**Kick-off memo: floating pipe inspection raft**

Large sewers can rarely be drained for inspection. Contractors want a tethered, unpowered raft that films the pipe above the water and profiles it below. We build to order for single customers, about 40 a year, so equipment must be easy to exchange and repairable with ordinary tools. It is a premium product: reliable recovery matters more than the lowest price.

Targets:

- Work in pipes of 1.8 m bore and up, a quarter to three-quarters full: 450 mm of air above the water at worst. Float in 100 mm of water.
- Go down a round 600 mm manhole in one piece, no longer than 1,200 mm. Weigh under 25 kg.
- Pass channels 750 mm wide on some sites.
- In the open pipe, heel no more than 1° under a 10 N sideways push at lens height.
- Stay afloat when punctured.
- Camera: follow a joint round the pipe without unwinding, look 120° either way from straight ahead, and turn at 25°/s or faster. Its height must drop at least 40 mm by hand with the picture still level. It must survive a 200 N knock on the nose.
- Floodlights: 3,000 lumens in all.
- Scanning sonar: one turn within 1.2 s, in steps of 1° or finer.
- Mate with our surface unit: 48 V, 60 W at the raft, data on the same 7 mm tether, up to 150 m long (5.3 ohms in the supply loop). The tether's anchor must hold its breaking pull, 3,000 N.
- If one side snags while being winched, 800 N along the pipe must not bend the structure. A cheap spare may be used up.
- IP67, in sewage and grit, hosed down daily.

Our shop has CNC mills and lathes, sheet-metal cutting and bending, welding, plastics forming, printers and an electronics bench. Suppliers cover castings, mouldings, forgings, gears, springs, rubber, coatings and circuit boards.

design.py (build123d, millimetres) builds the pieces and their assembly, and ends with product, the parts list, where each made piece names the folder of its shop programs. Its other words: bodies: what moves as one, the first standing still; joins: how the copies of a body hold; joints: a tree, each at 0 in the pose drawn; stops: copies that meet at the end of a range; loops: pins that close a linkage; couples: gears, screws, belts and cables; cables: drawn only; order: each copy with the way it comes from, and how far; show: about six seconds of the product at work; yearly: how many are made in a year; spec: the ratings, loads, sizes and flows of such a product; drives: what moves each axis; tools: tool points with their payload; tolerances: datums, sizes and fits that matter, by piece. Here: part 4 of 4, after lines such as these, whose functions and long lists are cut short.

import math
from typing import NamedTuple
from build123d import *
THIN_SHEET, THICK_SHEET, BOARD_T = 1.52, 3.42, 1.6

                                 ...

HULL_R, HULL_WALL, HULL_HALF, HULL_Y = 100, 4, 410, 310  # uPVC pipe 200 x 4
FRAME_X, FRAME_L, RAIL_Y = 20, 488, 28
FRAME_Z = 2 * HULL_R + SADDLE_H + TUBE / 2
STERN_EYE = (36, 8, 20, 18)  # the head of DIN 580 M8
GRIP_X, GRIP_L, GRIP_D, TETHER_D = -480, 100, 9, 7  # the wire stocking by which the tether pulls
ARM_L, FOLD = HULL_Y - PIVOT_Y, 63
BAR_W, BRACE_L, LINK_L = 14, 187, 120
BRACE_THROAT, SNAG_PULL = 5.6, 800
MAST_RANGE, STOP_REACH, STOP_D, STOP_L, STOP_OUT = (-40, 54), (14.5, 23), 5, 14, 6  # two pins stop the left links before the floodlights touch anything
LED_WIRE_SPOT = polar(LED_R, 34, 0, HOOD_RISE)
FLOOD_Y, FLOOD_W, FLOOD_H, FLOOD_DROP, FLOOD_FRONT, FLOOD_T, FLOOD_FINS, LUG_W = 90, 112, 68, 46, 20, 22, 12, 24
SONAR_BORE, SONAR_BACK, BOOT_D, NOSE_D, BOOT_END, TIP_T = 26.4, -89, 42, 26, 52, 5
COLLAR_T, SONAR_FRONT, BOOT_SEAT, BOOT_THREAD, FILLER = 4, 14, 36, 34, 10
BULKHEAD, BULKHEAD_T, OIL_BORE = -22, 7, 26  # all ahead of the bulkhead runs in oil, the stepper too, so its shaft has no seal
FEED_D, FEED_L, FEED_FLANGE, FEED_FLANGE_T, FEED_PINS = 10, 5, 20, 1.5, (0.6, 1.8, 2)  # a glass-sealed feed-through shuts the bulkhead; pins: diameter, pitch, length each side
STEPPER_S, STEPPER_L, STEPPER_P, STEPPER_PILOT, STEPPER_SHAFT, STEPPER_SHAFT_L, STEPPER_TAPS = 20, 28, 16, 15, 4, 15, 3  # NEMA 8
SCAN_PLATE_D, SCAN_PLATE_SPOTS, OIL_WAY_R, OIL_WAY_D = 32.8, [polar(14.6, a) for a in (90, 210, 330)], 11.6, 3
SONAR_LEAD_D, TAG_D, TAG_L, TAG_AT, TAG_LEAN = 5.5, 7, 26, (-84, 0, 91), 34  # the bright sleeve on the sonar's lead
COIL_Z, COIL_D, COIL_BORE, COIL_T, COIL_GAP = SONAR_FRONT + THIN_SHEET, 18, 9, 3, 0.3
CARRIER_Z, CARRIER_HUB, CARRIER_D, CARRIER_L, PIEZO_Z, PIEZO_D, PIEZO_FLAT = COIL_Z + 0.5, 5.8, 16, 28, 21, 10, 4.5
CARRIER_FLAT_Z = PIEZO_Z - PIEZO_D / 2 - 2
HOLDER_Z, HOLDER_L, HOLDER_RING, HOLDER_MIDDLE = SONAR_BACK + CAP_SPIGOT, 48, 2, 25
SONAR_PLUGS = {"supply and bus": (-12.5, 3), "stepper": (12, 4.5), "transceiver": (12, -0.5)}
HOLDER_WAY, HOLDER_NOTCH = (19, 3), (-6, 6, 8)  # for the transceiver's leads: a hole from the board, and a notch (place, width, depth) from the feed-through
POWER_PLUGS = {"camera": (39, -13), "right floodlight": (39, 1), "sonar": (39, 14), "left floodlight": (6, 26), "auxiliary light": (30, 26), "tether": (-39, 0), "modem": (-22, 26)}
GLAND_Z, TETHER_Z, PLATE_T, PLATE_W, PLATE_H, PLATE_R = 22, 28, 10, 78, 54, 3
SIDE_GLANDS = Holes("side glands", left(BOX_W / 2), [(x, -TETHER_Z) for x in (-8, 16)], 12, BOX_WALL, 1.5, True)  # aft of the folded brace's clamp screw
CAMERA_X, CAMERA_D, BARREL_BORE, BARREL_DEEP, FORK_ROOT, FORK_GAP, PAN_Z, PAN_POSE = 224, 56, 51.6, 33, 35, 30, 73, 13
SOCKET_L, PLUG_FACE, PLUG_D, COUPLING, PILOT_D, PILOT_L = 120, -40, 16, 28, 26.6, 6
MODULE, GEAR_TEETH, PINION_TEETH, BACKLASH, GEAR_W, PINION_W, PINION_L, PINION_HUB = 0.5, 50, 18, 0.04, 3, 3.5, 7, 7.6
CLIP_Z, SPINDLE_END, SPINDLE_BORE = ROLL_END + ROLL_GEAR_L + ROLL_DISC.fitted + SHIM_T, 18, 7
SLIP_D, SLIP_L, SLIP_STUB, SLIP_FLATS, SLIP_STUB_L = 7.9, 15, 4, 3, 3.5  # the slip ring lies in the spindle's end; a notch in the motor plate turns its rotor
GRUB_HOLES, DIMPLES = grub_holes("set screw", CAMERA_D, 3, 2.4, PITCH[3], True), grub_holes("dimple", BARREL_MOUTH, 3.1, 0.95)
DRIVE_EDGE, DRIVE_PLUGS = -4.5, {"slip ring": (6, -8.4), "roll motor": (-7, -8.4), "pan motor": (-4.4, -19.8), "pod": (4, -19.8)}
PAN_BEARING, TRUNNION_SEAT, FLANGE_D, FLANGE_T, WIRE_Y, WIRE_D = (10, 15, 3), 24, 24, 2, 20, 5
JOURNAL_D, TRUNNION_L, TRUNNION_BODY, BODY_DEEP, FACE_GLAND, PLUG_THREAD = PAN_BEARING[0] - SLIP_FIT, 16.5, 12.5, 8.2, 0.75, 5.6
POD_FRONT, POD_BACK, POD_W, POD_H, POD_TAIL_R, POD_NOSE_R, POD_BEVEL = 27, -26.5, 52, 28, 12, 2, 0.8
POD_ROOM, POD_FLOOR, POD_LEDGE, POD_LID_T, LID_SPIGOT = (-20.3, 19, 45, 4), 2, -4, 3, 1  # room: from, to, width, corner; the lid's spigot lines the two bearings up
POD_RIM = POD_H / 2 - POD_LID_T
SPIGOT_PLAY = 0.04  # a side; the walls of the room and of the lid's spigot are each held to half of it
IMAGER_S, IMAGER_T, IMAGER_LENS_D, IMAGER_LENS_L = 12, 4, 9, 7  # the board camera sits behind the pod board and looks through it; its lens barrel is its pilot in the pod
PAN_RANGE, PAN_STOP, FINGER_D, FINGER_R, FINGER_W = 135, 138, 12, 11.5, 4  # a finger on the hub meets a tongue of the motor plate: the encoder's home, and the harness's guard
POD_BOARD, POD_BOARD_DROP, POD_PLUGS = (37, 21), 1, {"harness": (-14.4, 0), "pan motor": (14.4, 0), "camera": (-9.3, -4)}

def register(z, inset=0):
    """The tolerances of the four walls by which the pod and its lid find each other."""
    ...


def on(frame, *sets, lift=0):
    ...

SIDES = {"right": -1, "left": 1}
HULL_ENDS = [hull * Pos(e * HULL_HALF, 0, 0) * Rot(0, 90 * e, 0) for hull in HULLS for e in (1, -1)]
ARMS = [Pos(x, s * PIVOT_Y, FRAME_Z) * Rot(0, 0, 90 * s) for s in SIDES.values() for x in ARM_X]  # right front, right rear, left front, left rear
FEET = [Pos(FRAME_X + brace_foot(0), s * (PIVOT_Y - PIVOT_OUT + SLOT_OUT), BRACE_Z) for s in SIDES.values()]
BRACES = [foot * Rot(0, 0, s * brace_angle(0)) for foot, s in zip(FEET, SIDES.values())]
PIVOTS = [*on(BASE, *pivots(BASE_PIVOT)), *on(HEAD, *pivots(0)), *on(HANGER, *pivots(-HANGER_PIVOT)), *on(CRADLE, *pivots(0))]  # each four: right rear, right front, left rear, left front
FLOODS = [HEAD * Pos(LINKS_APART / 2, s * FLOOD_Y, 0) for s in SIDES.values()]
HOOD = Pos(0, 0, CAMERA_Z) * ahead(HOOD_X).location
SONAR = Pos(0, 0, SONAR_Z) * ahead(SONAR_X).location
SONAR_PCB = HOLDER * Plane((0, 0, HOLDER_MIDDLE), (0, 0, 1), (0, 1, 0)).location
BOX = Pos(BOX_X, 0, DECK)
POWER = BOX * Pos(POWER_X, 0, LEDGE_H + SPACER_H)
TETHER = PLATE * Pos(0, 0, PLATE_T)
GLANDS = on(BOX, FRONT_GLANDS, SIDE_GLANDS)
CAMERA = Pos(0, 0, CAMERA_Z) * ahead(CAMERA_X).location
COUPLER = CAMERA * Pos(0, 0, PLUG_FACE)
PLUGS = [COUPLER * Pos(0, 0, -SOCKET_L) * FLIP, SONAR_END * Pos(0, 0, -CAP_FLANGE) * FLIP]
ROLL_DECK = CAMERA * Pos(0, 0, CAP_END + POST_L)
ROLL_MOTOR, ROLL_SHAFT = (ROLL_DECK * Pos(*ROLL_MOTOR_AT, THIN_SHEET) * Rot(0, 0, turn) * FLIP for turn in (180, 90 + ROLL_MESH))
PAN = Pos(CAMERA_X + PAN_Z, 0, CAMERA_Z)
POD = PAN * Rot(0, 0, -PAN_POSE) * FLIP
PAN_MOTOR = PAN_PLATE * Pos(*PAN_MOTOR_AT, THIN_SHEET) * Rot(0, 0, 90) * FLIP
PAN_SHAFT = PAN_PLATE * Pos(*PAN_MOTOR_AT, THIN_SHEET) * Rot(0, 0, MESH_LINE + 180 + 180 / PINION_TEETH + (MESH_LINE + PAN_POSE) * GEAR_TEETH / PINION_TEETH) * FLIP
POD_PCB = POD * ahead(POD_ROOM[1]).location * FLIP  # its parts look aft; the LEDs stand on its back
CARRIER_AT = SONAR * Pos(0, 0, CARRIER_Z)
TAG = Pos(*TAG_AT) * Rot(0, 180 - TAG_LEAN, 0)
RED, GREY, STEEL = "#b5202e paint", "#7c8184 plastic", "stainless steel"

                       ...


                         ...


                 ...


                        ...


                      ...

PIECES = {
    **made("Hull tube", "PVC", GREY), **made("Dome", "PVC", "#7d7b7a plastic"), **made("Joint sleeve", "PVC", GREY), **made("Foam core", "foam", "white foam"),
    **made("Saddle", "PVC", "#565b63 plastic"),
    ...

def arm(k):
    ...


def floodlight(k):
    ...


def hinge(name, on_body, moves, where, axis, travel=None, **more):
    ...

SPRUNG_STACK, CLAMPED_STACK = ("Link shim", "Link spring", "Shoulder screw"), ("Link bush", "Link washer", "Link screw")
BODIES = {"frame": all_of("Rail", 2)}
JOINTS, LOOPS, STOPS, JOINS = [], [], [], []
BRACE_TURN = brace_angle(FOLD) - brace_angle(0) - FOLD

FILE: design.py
for k, (side, s) in enumerate(SIDES.items(), 1):
    front, rear = 2 * k - 1, 2 * k
    BODIES |= {f"{side} front arm": arm(front), f"{side} rear arm": arm(rear), f"{side} floodlight": floodlight(k),
               f"{side} brace": [*n("Brace", k), *n("Brace clamp screw", k), *n("Brace clamp washer", front, rear), *n("Brace clamp nut", k)],
               f"{side} hull": [*(f"{name}-{k}" for name in ("Hull tube", "Foam core", "Rubbing strake", "Handle", "Vent bung")),
                                *(c for name in ("Joint sleeve", "Dome", "Saddle", "Saddle stud", "Stud washer", "Dome nut") for c in n(name, front, rear))]}
    clamp = [f"Brace-{k}", f"Channel-{k}"]
    JOINTS += [hinge(f"{side} swing", "frame", f"{side} front arm", point(ARMS[front - 1]), [0, 0, s], (0, FOLD), holds_by=clamp),
               hinge(f"{side} rear swing", "frame", f"{side} rear arm", point(ARMS[rear - 1]), [0, 0, s], (0, FOLD)),
               hinge(f"{side} hull pivot", f"{side} front arm", f"{side} hull", point(ARMS[front - 1], ARM_L, 0, 0), [0, 0, s], (-FOLD, 0), holds_by=[f"Stud washer-{front}", f"Outer arm-{front}"]),
               hinge(f"{side} brace pivot", f"{side} front arm", f"{side} brace", point(BRACES[k - 1], BRACE_L, 0, 0), [0, 0, s], (BRACE_TURN, 0)),
               hinge(f"{side} lamp tilt", "head", f"{side} floodlight", point(FLOODS[k - 1]), [0, 1, 0], (-101, 74), holds_by=[f"Lamp washer-{k}", f"Floodlight housing-{k}"])]
    LOOPS += [{"between": [f"{side} hull", f"{side} rear arm"], "at": point(ARMS[rear - 1], ARM_L, 0, 0), "axis": [0, 0, 1]},
              {"between": ["frame", f"{side} brace"], "type": "slot", "at": point(FEET[k - 1]), "axis": [0, 0, 1], "along": [1, 0, 0]}]
    STOPS += [{"joint": f"{side} swing", "at": a, "between": [f"Brace clamp screw-{k}", f"Channel-{k}"]} for a in (0, FOLD)]
    JOINS += [[f"{name}-{k}", f"Hull tube-{k}", "glue"] for name in ("Rubbing strake", "Handle", "Vent bung")]  # solvent cement
    for e in (front, rear):
        JOINS += [[f"Joint sleeve-{e}", f"Hull tube-{k}", "glue"], [f"Dome-{e}", f"Joint sleeve-{e}", "glue"], [f"Dome-{e}", f"Hull tube-{k}", "weld"], [f"Saddle-{e}", f"Hull tube-{k}", "glue"],  # the seam is hot-air welded
                  [f"Saddle stud-{e}", f"Saddle-{e}", "glue"],  # its head is potted
                  [f"Tube plug-{e}", f"Outer arm-{e}", "press"], [f"Arm sleeve-{e}", f"Outer arm-{e}", "weld"]]
    JOINS += [[f"Floodlight bezel-{k}", f"Floodlight housing-{k}", "glue"]]  # its silicone seal
    JOINS += [[f"Channel-{k}", f"Rail-{k}", "weld"], *([f"Crosspiece-{e}", f"Rail-{k}", "weld"] for e in (1, 2)),  # TIG
              [f"Eye sleeve-{k}", f"Crosspiece-{k}", "weld"], *([f"Foot sleeve-{e}", f"Rail-{k}", "weld"] for e in (front, rear))]
for name, carried, first, pivot, rise, travel in (("mast", "head", 1, 0, LINK_L, MAST_RANGE), ("hanger", "cradle", 5, 8, -LINK_L, (-78, 78))):
    for k in range(4):
        link, foot = f"{name} link {k + 1}", point(PIVOTS[pivot + k])
        end = [*foot[:2], foot[2] + rise]
        BODIES[link] = n("Link", first + k)
        JOINTS.append(hinge(link + " pivot" if k else name, "frame", link, foot, [0, 1, 0], travel, holds_by=[f"Friction washer-{pivot + k + 1}", f"Link-{first + k}"]))
        if k:
            LOOPS.append({"between": [carried, link], "at": end, "axis": [0, 1, 0]})
        else:
            JOINTS.append(hinge(f"{carried} level", link, carried, end, [0, 1, 0], (-travel[1], -travel[0]), holds_by=[f"Friction washer-{pivot + 5}", f"Link-{first}"]))
STOPS += [{"joint": "mast", "at": lean, "between": [f"Link-{5 - k}", f"Mast stop-{k}"]} for k, lean in enumerate(MAST_RANGE, 1)]

BODIES |= {
    "head": [*one("Mast head", "Lamp hood", "Lamp board", "Lamp gasket", "Lamp face", "Lamp gland", "Camera socket", "Lock ring", "Socket insert", "Socket set screw", "Plug insert", "Plug set screw",
                  "Spindle", "Clocking dowel", "Plug O-ring", "Inner spacer", "Gear shim", "Roll spring", "Roll gear", "Shaft ring", "Slip ring", "Lead socket", "Lead plug", "Lead plug boot"),
             *n("Friction washer", 5, 6, 7, 8), *n("Link bush", 9, 10), *(c for name in SPRUNG_STACK for c in n(name, 5, 6)),
             *(c for name in ("Lamp arm", "Lamp washer", "Lamp screw", "Lamp board screw", "Roll bearing inner") for c in all_of(name, 2)),
             *(c for name in ("Hood screw", "Lamp LED", "Lamp lens", "Face screw") for c in all_of(name, 4))],
    "barrel": [*one("Rear cap", "Rotary seal", "Bearing spacer", "Bore ring", "Roll motor plate", "Roll motor", "Slip ring rotor", "Drive board", "Barrel O-ring", "Fork", "Trunnion", "Trunnion plug",
                    "Trunnion O-ring", "Flange O-ring", "Pan hub", "Hub pin", "Pan gear", "Disc spring", "Stop finger"),
               *all_of("Barrel set screw", 3), *all_of("Standoff", 4),
               *(c for name in ("Roll bearing outer", "Motor screw", "Roll plate screw", "Camera board screw", "Trunnion screw", "Pan hub screw", "Finger screw", "Pan bearing inner") for c in all_of(name, 2))],
    "roll rotor": one("Roll motor shaft", "Pinion", "Pinion set screw"),
    "pod": [*one("Pod", "Pan motor plate", "Pan motor", "Pod board", "Camera module", "Camera holder", "Lens window", "Lid O-ring", "Pod lid"), *n("Motor screw", 3, 4), *all_of("Pod lid screw", 4),
            *(c for name in ("Pan wiper", "Pan O-ring", "Pan bearing outer", "Pan plate screw", "Camera holder screw", "Pod board screw", "Pod LED", "Pod lamp lens") for c in all_of(name, 2))],
    "pan rotor": ["Pan motor shaft-1", "Pinion-2", "Pinion set screw-2"],
    "cradle": [*one("Sonar cradle", "Sonar jaw", "Liner", "Sonar body", "Scan motor plate", "Scan motor", "Coupler stator", "Boot O-ring", "Sonar boot", "Oil sponge", "Sonar tip", "Tip O-ring",
                    "Board holder", "Sonar board", "Sonar transceiver", "Sonar end cap", "End cap O-ring", "Lead sleeve", "Feed-through", "Feed-through O-ring"), "Lead socket-2", "Lead plug-2", "Lead plug boot-2",
               *all_of("Jaw screw", 4), *all_of("Scan motor screw", 4), *all_of("Scan plate screw", 3), *(c for name in ("Holder screw", "Holder foot screw", "End cap screw", "Feed-through screw") for c in all_of(name, 2)),
               *n("Friction washer", 13, 14, 15, 16), *(c for name in CLAMPED_STACK for c in n(name, 5, 6, 7, 8))],
    "scanner": one("Scan motor shaft", "Coupler rotor", "Transducer carrier", "Carrier set screw", "Transducer"),
}
JOINTS += [hinge("camera rotation", "head", "barrel", point(CAMERA), [1, 0, 0]),
           hinge("roll motor", "barrel", "roll rotor", point(ROLL_MOTOR), [1, 0, 0]),
           hinge("camera pan", "barrel", "pod", point(PAN), [0, 0, 1], (PAN_POSE - PAN_RANGE, PAN_POSE + PAN_RANGE)),  # the controller's limits, just short of the hard stops
           hinge("pan motor", "pod", "pan rotor", point(PAN_MOTOR), [0, 0, 1]),
           hinge("sonar scan", "cradle", "scanner", point(SONAR), [1, 0, 0])]
JOINS += [
    *([f"Lamp LED-{k}", "Lamp board-1", "solder"] for k in range(1, 5)), *([f"Lamp lens-{k}", "Lamp face-1", "glue"] for k in range(1, 5)),
    *([f"Pod LED-{k}", "Pod board-1", "solder"] for k in (1, 2)), *([f"Pod lamp lens-{k}", "Pod-1", "glue"] for k in (1, 2)),
    *([f"Roll bearing inner-{k}", "Spindle-1", "press"] for k in (1, 2)), *([f"Mast stop-{k}", "Mast base-1", "press"] for k in (1, 2)),
    ["Trunnion plug-1", "Trunnion-1", "glue"], ["Socket set screw-1", "Camera socket-1", "glue"],  # anaerobic sealant
    ["Pan bearing outer-1", "Pod-1", "glue"], ["Pan bearing outer-2", "Pod lid-1", "glue"], ["Pan bearing inner-1", "Pan hub-1", "glue"],  # retaining compound; the trunnion slides in its bearing
    *([f"{a}-1", f"{b}-1", how] for a, b, how in (
        ("Lens window", "Pod", "glue"), ("Rotary seal", "Rear cap", "press"), ("Clocking dowel", "Spindle", "press"),
        ("Slip ring", "Spindle", "glue"), ("Modem", "Box lid", "glue"), ("Sonar transceiver", "Board holder", "glue"),  # soft silicone, which peels off for service
        ("Gap pad", "Junction box", "glue"),  # its tacky side
        ("Socket insert", "Camera socket", "glue"), ("Plug insert", "Spindle", "glue"), ("Oil sponge", "Feed-through", "glue"),
        ("Coupler stator", "Scan motor plate", "glue"), ("Coupler rotor", "Transducer carrier", "glue"), ("Transducer", "Transducer carrier", "glue"),
        ("Camera socket", "Mast head", "clamp"), ("Camera socket", "Lamp hood", "clamp"), ("Liner", "Sonar cradle", "clamp"), ("Liner", "Sonar body", "press"))),
]

X, Y, Z, AFT, STARBOARD, BELOW = [1, 0, 0], [0, 1, 0], [0, 0, 1], [-1, 0, 0], [0, -1, 0], [0, 0, -1]


def put(names, direction=None, travel=30, **more):
    return {"put": [names] if isinstance(names, str) else names, **({"from": direction, "travel": travel} if direction else {}), **more}


def group(name, steps, direction=None, travel=30, **more):
    return [{"group": name, "steps": steps}, put("@" + name, direction, travel, **more)]


def hull_steps(k, s):
    front, rear = 2 * k - 1, 2 * k
    return [put(f"Hull tube-{k}"), put(f"Foam core-{k}", X, 2 * HULL_HALF),
            *(put(f"{name}-{e}", d, 25) for name in ("Joint sleeve", "Dome") for e, d in ((front, X), (rear, AFT))),
            *(step for e in (front, rear) for step in group(f"saddle {e}", [put(f"Saddle-{e}"), put(f"Saddle stud-{e}", BELOW, 50)], Z)),
            put([f"Handle-{k}", f"Vent bung-{k}"], Z), put(f"Rubbing strake-{k}", [0, s, 0], 130)]


def arm_steps(e, s):
    telescope = [put(f"Inner arm-{e}"), *group(f"outer arm {e}", [put(f"Outer arm-{e}"), put(f"Arm sleeve-{e}", BELOW, 25), put(f"Tube plug-{e}", [0, s, 0], 12)], [0, s, 0], 60),
                 put(f"Pivot sleeve-{e}", Z, 20), put(f"Thrust washer-{2 * e - 1}", Z, 8), put(f"Thrust washer-{2 * e}", BELOW, 8)]
    if e % 2 == 0:
        telescope += [put(f"Rear arm bolt-{e // 2}", Z, 35), put(f"Arm bolt nut-{e}", BELOW, 15)]
    return [*group(f"arm {e}", telescope, [0, s, 0]), put(f"Arm pivot screw-{e}", Z, 35), put(f"Arm pivot nut-{e}", BELOW, 15)]


def brace_steps(k, s):
    return [put(f"Brace-{k}", Z), put([f"Brace pivot washer-{k}", f"Brace clamp washer-{2 * k - 1}"], Z), put(f"Front arm bolt-{k}", Z, 40), put(f"Arm bolt nut-{2 * k - 1}", BELOW, 15),
            put(f"Brace clamp washer-{2 * k}", [0, s, 0]), put(f"Brace clamp nut-{k}", [0, s, 0]), put(f"Brace clamp screw-{k}", Z)]


def link_steps(direction, washers, links, screws, stack):
    return [put(n("Friction washer", *washers), direction), put(n("Link", *links), direction), *(put(n(name, *screws), direction) for name in stack)]


def motor_steps(name, screws, k, frame, shaft):
    return [put(f"{name} motor plate-1"), put(one(f"{name} motor", f"{name} motor shaft"), way(frame, 0, 0, -1), 15), put(n("Motor screw", *screws), way(frame, 0, 0, 1), 12),
            put(f"Pinion-{k}", way(frame, 0, 0, 1), 12), put(f"Pinion set screw-{k}", way(shaft, 0, 1, 0), 6)]


POD_AHEAD = way(POD, 1, 0, 0)
POD_STEPS = [  # the pod hangs in the fork with its lid down; the harness is plugged in, and the plugs of its tail parked in the lid's bearing, as the lid is shut
    put("Pod-1"), put(["Lens window-1", *all_of("Pod lamp lens", 2)], POD_AHEAD, 12),
    *group("camera holder", [put("Camera holder-1"), put("Camera module-1", POD_AHEAD, 10), *group("pod board", [put("Pod board-1"), put(all_of("Pod LED", 2), POD_AHEAD, 10)], POD_AHEAD, 12),
                             put(all_of("Pod board screw", 2), POD_AHEAD, 12)], path=[way(POD, -5.5, 0, 0), [0, 0, -30]]),
    put(all_of("Camera holder screw", 2), BELOW), put(one("Pan bearing inner", "Pan bearing outer"), BELOW),
    *group("clutch", [put("Pan hub-1"), *(put(name, BELOW, 10) for name in (*one("Pan gear", "Disc spring", "Stop finger"), all_of("Finger screw", 2)))], BELOW),
    *group("pan drive", motor_steps("Pan", (3, 4), 2, PAN_MOTOR, PAN_SHAFT), BELOW), put(all_of("Pan plate screw", 2), BELOW),
    *group("pod lid", [put("Pod lid-1"), put("Lid O-ring-1", Z, 10), put(["Pan bearing inner-2", "Pan bearing outer-2"], Z, 10)], BELOW), put(all_of("Pod lid screw", 4), BELOW, 12),
    *(put(f"{name}-{k}", d, 10) for k, d in ((1, Z), (2, BELOW)) for name in ("Pan O-ring", "Pan wiper"))]
FORK_STEPS = [  # once the pod is in, the tail is drawn out through the cheek with tweezers; then through the trunnion, and on a draw string back down the wire way
    put("Fork-1"), *group("pod", POD_STEPS, X, 70), put("Hub pin-1", Z, 25), put(all_of("Pan hub screw", 2), Z, 25),
    put(one("Trunnion O-ring", "Flange O-ring"), BELOW, 15), put("Trunnion-1", BELOW, 25), put(all_of("Trunnion screw", 2), BELOW, 12), put("Trunnion plug-1", BELOW, 12)]
CAMERA_STEPS = [
    put("Rear cap-1"), put("Rotary seal-1", AFT, 10), put(one("Roll bearing inner", "Roll bearing outer"), X, 40), put(one("Bearing spacer", "Inner spacer"), X, 40),
    put(["Roll bearing inner-2", "Roll bearing outer-2"], X), put("Bore ring-1", X),
    *group("spindle", [put("Spindle-1"), put("Clocking dowel-1", AFT, 25)], AFT, 55), *(put(name, X) for name in one("Roll gear", "Roll spring", "Gear shim", "Shaft ring")),
    put(one("Slip ring", "Slip ring rotor"), X), put("Plug insert-1", AFT, 25),  # the slip ring's lead is soldered to the insert outside, and coils up in the bore behind it
    put("Plug set screw-1", BELOW, 10), put("Plug O-ring-1", AFT, 15), put(all_of("Standoff", 4), X),
    *group("roll drive", motor_steps("Roll", (1, 2), 1, ROLL_MOTOR, ROLL_SHAFT), X), put(all_of("Roll plate screw", 2), X),
    put("Drive board-1", X), put(all_of("Camera board screw", 2), X), put("Barrel O-ring-1", X, 40),
    *group("fork", FORK_STEPS, X, 40), *(put(f"Barrel set screw-{k}", way(place, 0, 0, 1), 8) for k, place in enumerate(on(CAMERA, *GRUB_HOLES), 1))]
SOCKET_STEPS = [  # the lead socket is screwed in with its wires free; they reach 30 out of the tube's mouth, are soldered to the insert there, and coil up behind it
    put("Camera socket-1"), put("Lead socket-1", AFT, 15), put("Socket insert-1", X), put("Socket set screw-1", BELOW, 15), put("Lock ring-1", AFT, 150)]
HOOD_STEPS = [put("Lamp hood-1"), put("Lamp gland-1", AFT, 40), *group("lamp board", [put("Lamp board-1"), put(all_of("Lamp LED", 4), X, 10)], X, 15), put(all_of("Lamp board screw", 2), X, 15),
              put("Lamp gasket-1", X, 10), *group("lamp face", [put("Lamp face-1"), put(all_of("Lamp lens", 4), X, 12)], X, 15), put(all_of("Face screw", 4), AFT, 55)]
SONAR_STEPS = [
    put("Sonar body-1"),  # all leads are soldered to the feed-through on the bench; the scan drive lies beside the mouth while it is screwed down
    *group("feed-through", [put("Feed-through-1"), put("Feed-through O-ring-1", AFT, 10), put("Oil sponge-1", X, 10)], X, 50), put(all_of("Feed-through screw", 2), X, 45),
    *group("scan drive", [put("Scan motor plate-1"), put(one("Scan motor", "Scan motor shaft"), AFT, 20), put(all_of("Scan motor screw", 4), X, 15), put("Coupler stator-1", X, 20)], X, 35),
    put(all_of("Scan plate screw", 3), X, 15), put("Boot O-ring-1", X, 30),  # a turn of the drive, as it goes in, coils its leads behind it
    *group("scanner", [put("Transducer carrier-1"), put("Transducer-1", BELOW, 10), put("Coupler rotor-1", AFT, 10)], X), put("Carrier set screw-1", Z, 10),
    put("Sonar boot-1", X, 50),  # it is filled with oil through its tip, under vacuum
    *group("tip", [put("Sonar tip-1"), put("Tip O-ring-1", AFT, 10)], X, 12), put("Liner-1", AFT, 90),
    *group("end cap", [put("Sonar end cap-1"), put("End cap O-ring-1", X, 10), put("Lead socket-2", AFT, 15), put("Board holder-1", X, 10), put(all_of("Holder foot screw", 2), X, 55),
                       put("Sonar board-1", Z, 20), put(all_of("Holder screw", 2), Z, 20), put("Sonar transceiver-1", BELOW, 15)], AFT, 65),  # both leads reach out of the tube to be plugged in
    put("End cap screw-1", BELOW, 10), put("End cap screw-2", Z, 10)]
BOX_STEPS = [put("Junction box-1"), put(n("Cable gland", 1, 2, 3), X, 15), put(n("Cable gland", 4, 5), Y, 15),
             *group("tether plate", [put("Tether plate-1"), put("Tether socket-1", AFT, 15), put("Plate O-ring-1", X, 8)], AFT), put(all_of("Plate screw", 4), AFT, 20),
             put([*all_of("Board spacer", 4), "Gap pad-1"], Z, 45), put("Power board-1", Z, 45), put(all_of("Power board screw", 4), Z, 45), put("Box gasket-1", Z, 15),
             *group("lid", [put("Box lid-1"), put("Modem-1", BELOW, 15)], Z), put(all_of("Lid screw", 4), Z, 20)]
ORDER = [
    put("Rail-1"), put(all_of("Crosspiece", 2), Y), put("Rail-2", Y), put("Channel-1", STARBOARD), put("Channel-2", Y), put(all_of("Foot sleeve", 4), Z),
    *(step for e, eye, out, back in ((1, "Towing eye-1", X, AFT), (2, "Tether eye-1", AFT, X))
      for step in (put(f"Eye sleeve-{e}", out), put(eye, out, 40), put(f"Eye washer-{e}", back, 15), put(f"Eye nut-{e}", back, 15))),
    *group("mast base", [put("Mast base-1"), put(all_of("Mast stop", 2), Y, 15)], Z), put("Hanger block-1", BELOW), put(all_of("Rail clamp screw", 4), Z, 50),
    *group("box", BOX_STEPS, Z), put(all_of("Foot washer", 4), BELOW), put(all_of("Foot screw", 4), BELOW, 40),
    *(step for k, s in enumerate(SIDES.values(), 1) for step in (*arm_steps(2 * k - 1, s), *arm_steps(2 * k, s), *brace_steps(k, s))),
    *link_steps(STARBOARD, (9, 10), (5, 6), (1, 2), CLAMPED_STACK), *link_steps(Y, (11, 12), (7, 8), (3, 4), CLAMPED_STACK),
    *group("cradle", [put("Sonar cradle-1"), *group("sonar", SONAR_STEPS, BELOW, 40), put("Sonar jaw-1", BELOW), put(all_of("Jaw screw", 4), BELOW)], BELOW),
    put(n("Friction washer", 13, 14, 15, 16), BELOW, 15), *(put(n(name, *ks), d) for d, ks in ((STARBOARD, (5, 6)), (Y, (7, 8))) for name in CLAMPED_STACK),
    *link_steps(STARBOARD, (1, 2), (1, 2), (1, 2), SPRUNG_STACK), *link_steps(Y, (3, 4), (3, 4), (3, 4), SPRUNG_STACK),
    *group("head", [put("Mast head-1"), *group("socket", SOCKET_STEPS, Z), *group("hood", HOOD_STEPS, Z), put(all_of("Hood screw", 4), Z, 45)], Z),
    put(n("Friction washer", 5, 6, 7, 8), Z, 15),
    *(step for k, d in ((1, STARBOARD), (2, Y)) for step in (*(put(n(name, k + 4), d) for name in SPRUNG_STACK), put(f"Link bush-{k + 8}", d), put(f"Lamp arm-{k}", d),
                                                            put(floodlight(k), d, 130), put(f"Lamp washer-{k}", d), put(f"Lamp screw-{k}", d, 100))),
    *group("camera", CAMERA_STEPS, X),
    *(put([f"Lead plug-{k}", f"Lead plug boot-{k}"], AFT, 15) for k in (1, 2)), put("Lead sleeve-1", way(TAG, 0, 0, 1)),
    put(one("Tether plug", "Tether boot"), AFT, 20), put("Cable grip-1", AFT, 120),
    *(step for k, (side, s) in enumerate(SIDES.items(), 1) for step in group(f"{side} hull", hull_steps(k, s), BELOW, 45)),
    put(all_of("Stud washer", 4), Z, 15), put(all_of("Dome nut", 4), Z, 15),
]


def cable(d, finish, *marks):
    """Through (body, point), or (body, point, direction); a direction that is left out runs from the mark before to the mark after."""
    spots = [Vector(*mark[1]) for mark in marks]
    ways = [Vector(*mark[2]) if len(mark) > 2 else (spots[min(k + 1, len(spots) - 1)] - spots[k]).normalized() + (spots[k] - spots[max(k - 1, 0)]).normalized() if 0 < k < len(spots) - 1
            else spots[k or 1] - spots[(k or 1) - 1] for k, mark in enumerate(marks)]
    return {"d": d, "finish": finish, "through": [[mark[0], list(mark[1]), [round(v, 4) for v in w.normalized()]] for mark, w in zip(marks, ways)]}


def fixed(*spots): return [("frame", spot) for spot in spots]
def through_gland(k, z): return "frame", point(GLANDS[k], 0, 0, z), way(GLANDS[k], 0, 0, 1)
def power_plug(name, height=5): return "frame", point(POWER, *POWER_PLUGS[name], BOARD_T + height)
def from_box(k): return power_plug(list(POWER_PLUGS)[k]), *from_gland(k)
def from_gland(k): return through_gland(k, -6), through_gland(k, 19)
def drive_plug(name, height): return "barrel", point(ROLL_DECK, *DRIVE_PLUGS[name], BOARD_T + height), X
def pod_plug(name, height): return "pod", point(POD_PCB, *POD_PLUGS[name], BOARD_T + height), way(POD_PCB, 0, 0, 1)
def sonar_plug(name, height): return "cradle", point(SONAR_PCB, *SONAR_PLUGS[name], BOARD_T + height), Z
def into(mark): return *mark[:2], [-v for v in mark[2]]
def inside(body, frame, *marks): return [(body, point(frame, *m[:3]), *([way(frame, *m[3])] if len(m) > 3 else [])) for m in marks]


def service_loop(k, s):
    """One turn behind a floodlight, which pays out as the mast leans and the lamp tilts."""
    link = f"mast link {2 * k}"
    turn = [("frame", (86, 76, 251)), ("frame", (112, 72, 260)), (link, (125, 52, 290)), (link, (124, 50, 326)), (link, (119, 76, 343)), (link, (114, 102, 324)), (link, (110, 100, 292)),
            (link, (101, 78, 286)), (link, (98, 74, 308))]
    return [*((body, (x, s * y, z)) for body, (x, y, z) in turn), *((f"{list(SIDES)[k - 1]} floodlight", point(FLOODS[k - 1], x, 0, -FLOOD_DROP), X) for x in (-24, -6))]


def oil_coil(start):
    """From the feed-through's pins, one flat turn between sponge and stepper: 40 mm to spare."""
    level = SONAR_FRONT - STEPPER_L - 1.2
    return inside("cradle", SONAR, (*polar(FEED_PINS[1], start), BULKHEAD + FEED_FLANGE_T + FEED_PINS[2], Z), *((*polar(3.2 + 1.35 * k, start + 70 + 45 * k), level) for k in range(7)))


DRY_PINS = BULKHEAD - FEED_L - FEED_PINS[2]
STROP_X = FRAME_X - FRAME_L / 2 - STERN_EYE[3] - (STERN_EYE[0] - STERN_EYE[1]) / 2  # the strop draws taut before the tether does at its plug, so the eye takes the pull
BLACK, YELLOW, RED_LEAD, WIRE = "black rubber", "#e8d22a plastic", "#c8202c plastic", "grey plastic"
SH_TOP, SUR_TOP = 6.3, 3.9  # mated heights of JST's top-entry SH and SUR plugs
# Supply: 48 V, 3.1 A, from the surface unit through the tether, which also carries the data. Its emergency stop cuts this supply, and with it every drive.
#   The raft's 60 W draw 1.5 A through 150 m of 1 mm2 pair (5.3 ohms), the longest tether, and leave it 40 V; the converters run down to 32 V.
# 24 V, 1.5 A, from the power board's first converter, through its dimmer: both floodlights (18 W each), by the yellow leads.
# 5 V, 0.06 A, from a regulator on the 12 V: the power board's own RS-485 node, whose controller pulses the gates of both dimmers. The lamps are lit from power-up, until the surface dims them.
# 12 V, 1.7 A at the peak, from its second converter: the modem, the auxiliary light (thin black lead), the camera (black lead) and the sonar (red lead), the last two with RS-485.
#   Each of these six leads has a resettable fuse of its own.
# Camera: lead, socket, coupling, slip ring (two ways for each pole), drive board. Its bridges drive roll and pan motor (0.2 A each at stall); both encoders and both currents return to its controller.
#   Roll takes its zero from the gravity sensor on that board, and pan from its stop, which the motor's current shows at 0.3 N m. No axis has a brake: the worms hold them.
#   The pod harness, eight 32 AWG wires, takes pan motor, encoder, 12 V and the camera's 75 ohm video through cheek and trunnion to the pod board; the two JST SUR plugs on its tail pass both.
# Sonar: lead, socket, sonar board. Its two bridges drive the stepper's phases (0.2 A each). A five-core lead gives the transceiver 12 V, a trigger at each step and the bus itself,
#   which at 1.25 Mbit/s carries its 0.8 Mbit/s of echoes. Another five-core lead joins it to the index sensor and, through the rotary transformer, to the transducer.
#   That lead and the stepper's four wires cross the bulkhead on the feed-through's nine pins, so no oil creeps along their strands.
CABLES = [
    cable(TETHER_D, BLACK, ("frame", point(TETHER, 0, 0, 71), AFT), ("frame", point(TETHER, 0, 0, 82), AFT), *fixed((-315, 0, 261), (-352, 0, 240), (-385, 0, 194), (-412, 0, 133), (-437, 0, 55)),
          ("frame", (GRIP_X, 0, GRIP_D / 2), AFT), ("frame", (GRIP_X - GRIP_L, 0, GRIP_D / 2), AFT)),
    cable(2.5, STEEL, *fixed(*((STROP_X + x, 0, FRAME_Z + z) for x, z in ((-9, -16), (-1, -8.5), (5, -5.5), (7.5, 0), (5, 5.5), (-2, 7), (-8, -1), (-11, -16))),
                              (-285, 2, 193), (-335, 3, 173), (-390, 5, 151), (-415, 5, 120), (-436, 5, 57), (GRIP_X, 4, GRIP_D - 1))),  # the strop, led along the tether
    cable(5, BLACK, *from_box(0), *fixed((5, -20, 259), (38, -16, 272)), ("mast link 1", (54, 0, 312), Z), ("head", (34, 2, 352)), ("head", (-2, 0, 362), (-1, 0, 0.2)), ("head", (-14, 0, 378), Z),
          ("head", point(PLUGS[0], 0, 0, 59), X), ("head", point(PLUGS[0], 0, 0, 46), X)),
    cable(4.5, YELLOW, *from_box(1), *fixed((0, -2, 254), (35, -20, 246), (63, -54, 251)), *service_loop(1, -1)),  # 470 from gland to lamp, of which the mast's travel and the tilt need 385
    cable(SONAR_LEAD_D, RED_LEAD, *from_box(2), *fixed((5, 16, 253), (42, 10, 262)), ("frame", (58, 2, 294), Z), ("frame", (32, -8, 315), AFT),
          *fixed((0, -9, 297), (-16, -10, 262), (-28, -8, 226), (-49, -4, 184)), ("cradle", (-78, 0, 147)), ("cradle", (-90, 0, 117)), *inside("cradle", TAG, (0, 0, 0, Z), (0, 0, TAG_L, Z)),
          ("cradle", point(PLUGS[1], 0, 0, 56), X), ("cradle", point(PLUGS[1], 0, 0, 46), X)),
    cable(4.5, YELLOW, *from_gland(3), ("frame", (-104, 86, 264), X), *fixed((-20, 88, 258), (45, 84, 254)), *service_loop(2, 1)),  # 545, of which they need 485
    cable(3.5, BLACK, *from_gland(4), ("frame", (-86, 75, 266), X), *fixed((10, 62, 264), (78, 46, 280)), ("mast link 3", (84, 40, 322)), ("mast link 3", (54, 34, 362)),  # 430, of which the mast needs 380
          ("head", (62, 29, 400)), ("head", point(HOOD, *LED_WIRE_SPOT, -36), X), ("head", point(HOOD, *LED_WIRE_SPOT, -3), X)),
    *(cable(2, WIRE, into(through_gland(k, -6)), *inside("frame", BOX, (x, 21, 30), (x + 3, 14, 37), (x + 8, 20, 42.5)), (*power_plug(list(POWER_PLUGS)[k], 10), BELOW))
      for k, (x, _) in enumerate(SIDE_GLANDS.spots, 3)),
    cable(4, WIRE, *inside("frame", BOX, (-66.5, 0, TETHER_Z, X)), power_plug("tether")),
    cable(3, WIRE, (*power_plug("modem"), Z), *inside("frame", BOX, (-33, 20, 39), (-48, 0, 41), (-33, -22, 41), (8, -22, 41), (22, -4, 41), (4, 15, 41), (-20, 17, 48.5, Z))),  # slack, to lay the lid aside
    cable(2, WIRE, *inside("head", COUPLER, (0, 0, 7.5 - SOCKET_L, Z), *((*polar(4.3, 60 * k), 16 - SOCKET_L + 3 * k) for k in range(25)), (0, 0, -23.5, Z))),  # eight 30 AWG wires, coiled, with 58 mm to spare
    cable(1.2, WIRE, *inside("head", CAMERA, *((*polar(2.6, 60 * k), PLUG_FACE - 2 + 2.5 * k) for k in range(19)))),  # coiled, with 20 mm to spare
    cable(1.2, WIRE, *inside("barrel", CAMERA, (0, 0, SPINDLE_END + SLIP_STUB_L, Z), (0, 0, 26.9, Z), (3, -4.2, 32, (3, -4.2, 0))), into(drive_plug("slip ring", SH_TOP))),
    cable(1.2, WIRE, drive_plug("roll motor", SH_TOP), *inside("barrel", CAMERA, (-9.5, -4.5, 31.5, (-2.5, 4, 0)), (-14, 2, 28), (-15.5, 6, 25.5))),
    *(cable(d, WIRE, drive_plug(plug, SUR_TOP),  # 50 mm of slack in the barrel, to plug it in; a loop of 60 mm in the pod takes the twist of the pan
            *inside("barrel", CAMERA, (s * 4.2, -15, 29.3, Y), (s * 9, -9, 29.5), (s * 17, -9, 29.5), (s * 19, -14.5, 29.3), (s * 12.5, -19, 29), (s * 4.7, -WIRE_Y, 29, (-s, 0, 0)),
                    (s * 0.7, -WIRE_Y, BARREL_DEEP, Z), (s * 0.7, -WIRE_Y, PAN_Z - 3.5, Z), (s * 0.7, 3.5 - WIRE_Y, PAN_Z, Y), (s * 0.7, TRUNNION_L - TRUNNION_SEAT, PAN_Z, Y)),
            *inside("pod", POD, *((x, y, z + s / 2) for x, y, z in ((-1, 3.5, 3.5), (-1.5, 9, 3), (4, 13, 4), (9, 8, 4.5), (7, 0, 3.5), (2, -7, 2), (4.5, -13, 0.5)))), into(pod_plug("harness", SH_TOP)))
      for plug, d, s in (("pan motor", 1.1, -1), ("pod", 0.9, 1))),
    cable(1.2, WIRE, pod_plug("pan motor", SH_TOP), *inside("pod", POD, (0, 15.5, 2), (-7.6, 17.3, 2.5, AFT))),
    cable(0.9, WIRE, pod_plug("camera", SUR_TOP), *inside("pod", POD_PCB, (-5.9, -4, BOARD_T + 7.4, X), (-2.4, -4, BOARD_T + IMAGER_T, BELOW))),
    cable(2, WIRE, *inside("cradle", SONAR, (0, 0, SONAR_BACK + 3, Z), (3, 3, HOLDER_Z + HOLDER_MIDDLE - 15.5, Z))),
    cable(1.2, WIRE, sonar_plug("transceiver", SUR_TOP), *inside("cradle", SONAR_PCB, (15.5, 1.2, 9.4, (2, 1, 0)), (*HOLDER_WAY, 5.5, BELOW), (*HOLDER_WAY, -4, BELOW))),
    cable(1.2, WIRE, *oil_coil(90), *inside("cradle", SONAR, (0, 10.7, SONAR_FRONT - STEPPER_L + 6, Z))),
    cable(1.3, BLACK, *oil_coil(270), *inside("cradle", SONAR, (0, -OIL_WAY_R, SONAR_FRONT - STEPPER_L + 6, Z), (0, -OIL_WAY_R, SONAR_FRONT, Z), (0, -COIL_D / 2, COIL_Z + 2.5))),
    cable(1.2, WIRE, *inside("cradle", SONAR, (0, FEED_PINS[1], DRY_PINS, BELOW), (-2, 6, -37), (-4, 9, -46), (-4, 9, -64, BELOW),  # 80 mm behind the bulkhead
                             (0.5, 9.5, -68.5, X), (5, 9.5, -64, Z), (4.5, 10, -45.5, Z)), into(sonar_plug("stepper", SUR_TOP))),
    cable(1.3, BLACK, *inside("cradle", SONAR, (-FEED_PINS[1], 0, DRY_PINS, BELOW), (-5.5, -2.6, -34), (-6.3, -7, -40), (-4.5, -9.5, -50), (-4, -9.5, -64, BELOW),
                              (0.5, -9.8, -68.5, X), (5, -9.5, -64, Z), (5, -9.3, -39, Z), (5, -5, -34.5, Y))),
    *(cable(0.7, lead, *inside("scanner", CARRIER_AT, (x, -8.4, CARRIER_HUB, Z), (x, -8.4, CARRIER_FLAT_Z - 1, Z), (x, -6.5, PIEZO_Z - PIEZO_D / 2))) for x, lead in ((-1, BLACK), (1, RED_LEAD))),
]

GEAR_RATIO = GEAR_TEETH / PINION_TEETH
product = {
    "name": "Floating pipe inspection raft",
    "yearly": 40,
    "pieces": PIECES, "bodies": BODIES, "joins": JOINS, "joints": JOINTS, "loops": LOOPS, "stops": STOPS,
    "couples": [{"follows": "roll motor", "drive": "camera rotation", "ratio": GEAR_RATIO, "between": ["Pinion-1", "Roll gear-1"]},
                {"follows": "pan motor", "drive": "camera pan", "ratio": GEAR_RATIO, "between": ["Pinion-2", "Pan gear-1"]}],
    "drives": [{"joint": "camera rotation", "by": one("Roll motor", "Roll motor shaft"), "rated": 0.15, "peak": 0.5, "speed": 32},
               {"joint": "camera pan", "by": one("Pan motor", "Pan motor shaft"), "rated": 0.15, "peak": 0.5, "speed": 32},
               {"joint": "sonar scan", "by": one("Scan motor", "Scan motor shaft"), "rated": 0.008, "peak": 0.016, "speed": 360}],
    "tools": [{"on": "Pod-1", "at": point(POD, POD_FRONT, 0, 0), "payload_kg": 0}],
    "tolerances": {"Pod": register(POD_RIM - LID_SPIGOT / 2), "Pod lid": register(-POD_LID_T - LID_SPIGOT / 2, SPIGOT_PLAY)},
    "cables": CABLES,
    "order": ORDER,
    "show": [{"light": True, "seconds": 0.4},
             {"move": {"camera pan": -70, "sonar scan": 360}, "seconds": 1.2},
             {"move": {"camera rotation": 180, "sonar scan": 900}, "seconds": 1.6},
             {"move": {"camera pan": 80, "camera rotation": 360, "sonar scan": 1440}, "seconds": 1.6},
             {"move": {"camera pan": 0, "mast": 35, "hanger": 40, "left swing": 45, "right swing": 45}, "seconds": 1.2},
             {"move": {"mast": 0, "hanger": 0, "left swing": 0, "right swing": 0}, "seconds": 1}],
    "spec": {"grams": 19600,
             "volts": 48, "watts": 60, "ip": 67,
             "loads": [{"on": "Tether eye-1", "newtons": 3000, "way": AFT, "at": [STROP_X, 0, FRAME_Z]},  # the tether's breaking pull, which the anchor must hold
                       {"on": "Dome-2", "newtons": SNAG_PULL, "way": X, "at": point(HULL_ENDS[1], 0, 0, HULL_R)}]},  # a hull that is winched against a snag, until its brace lets go
}
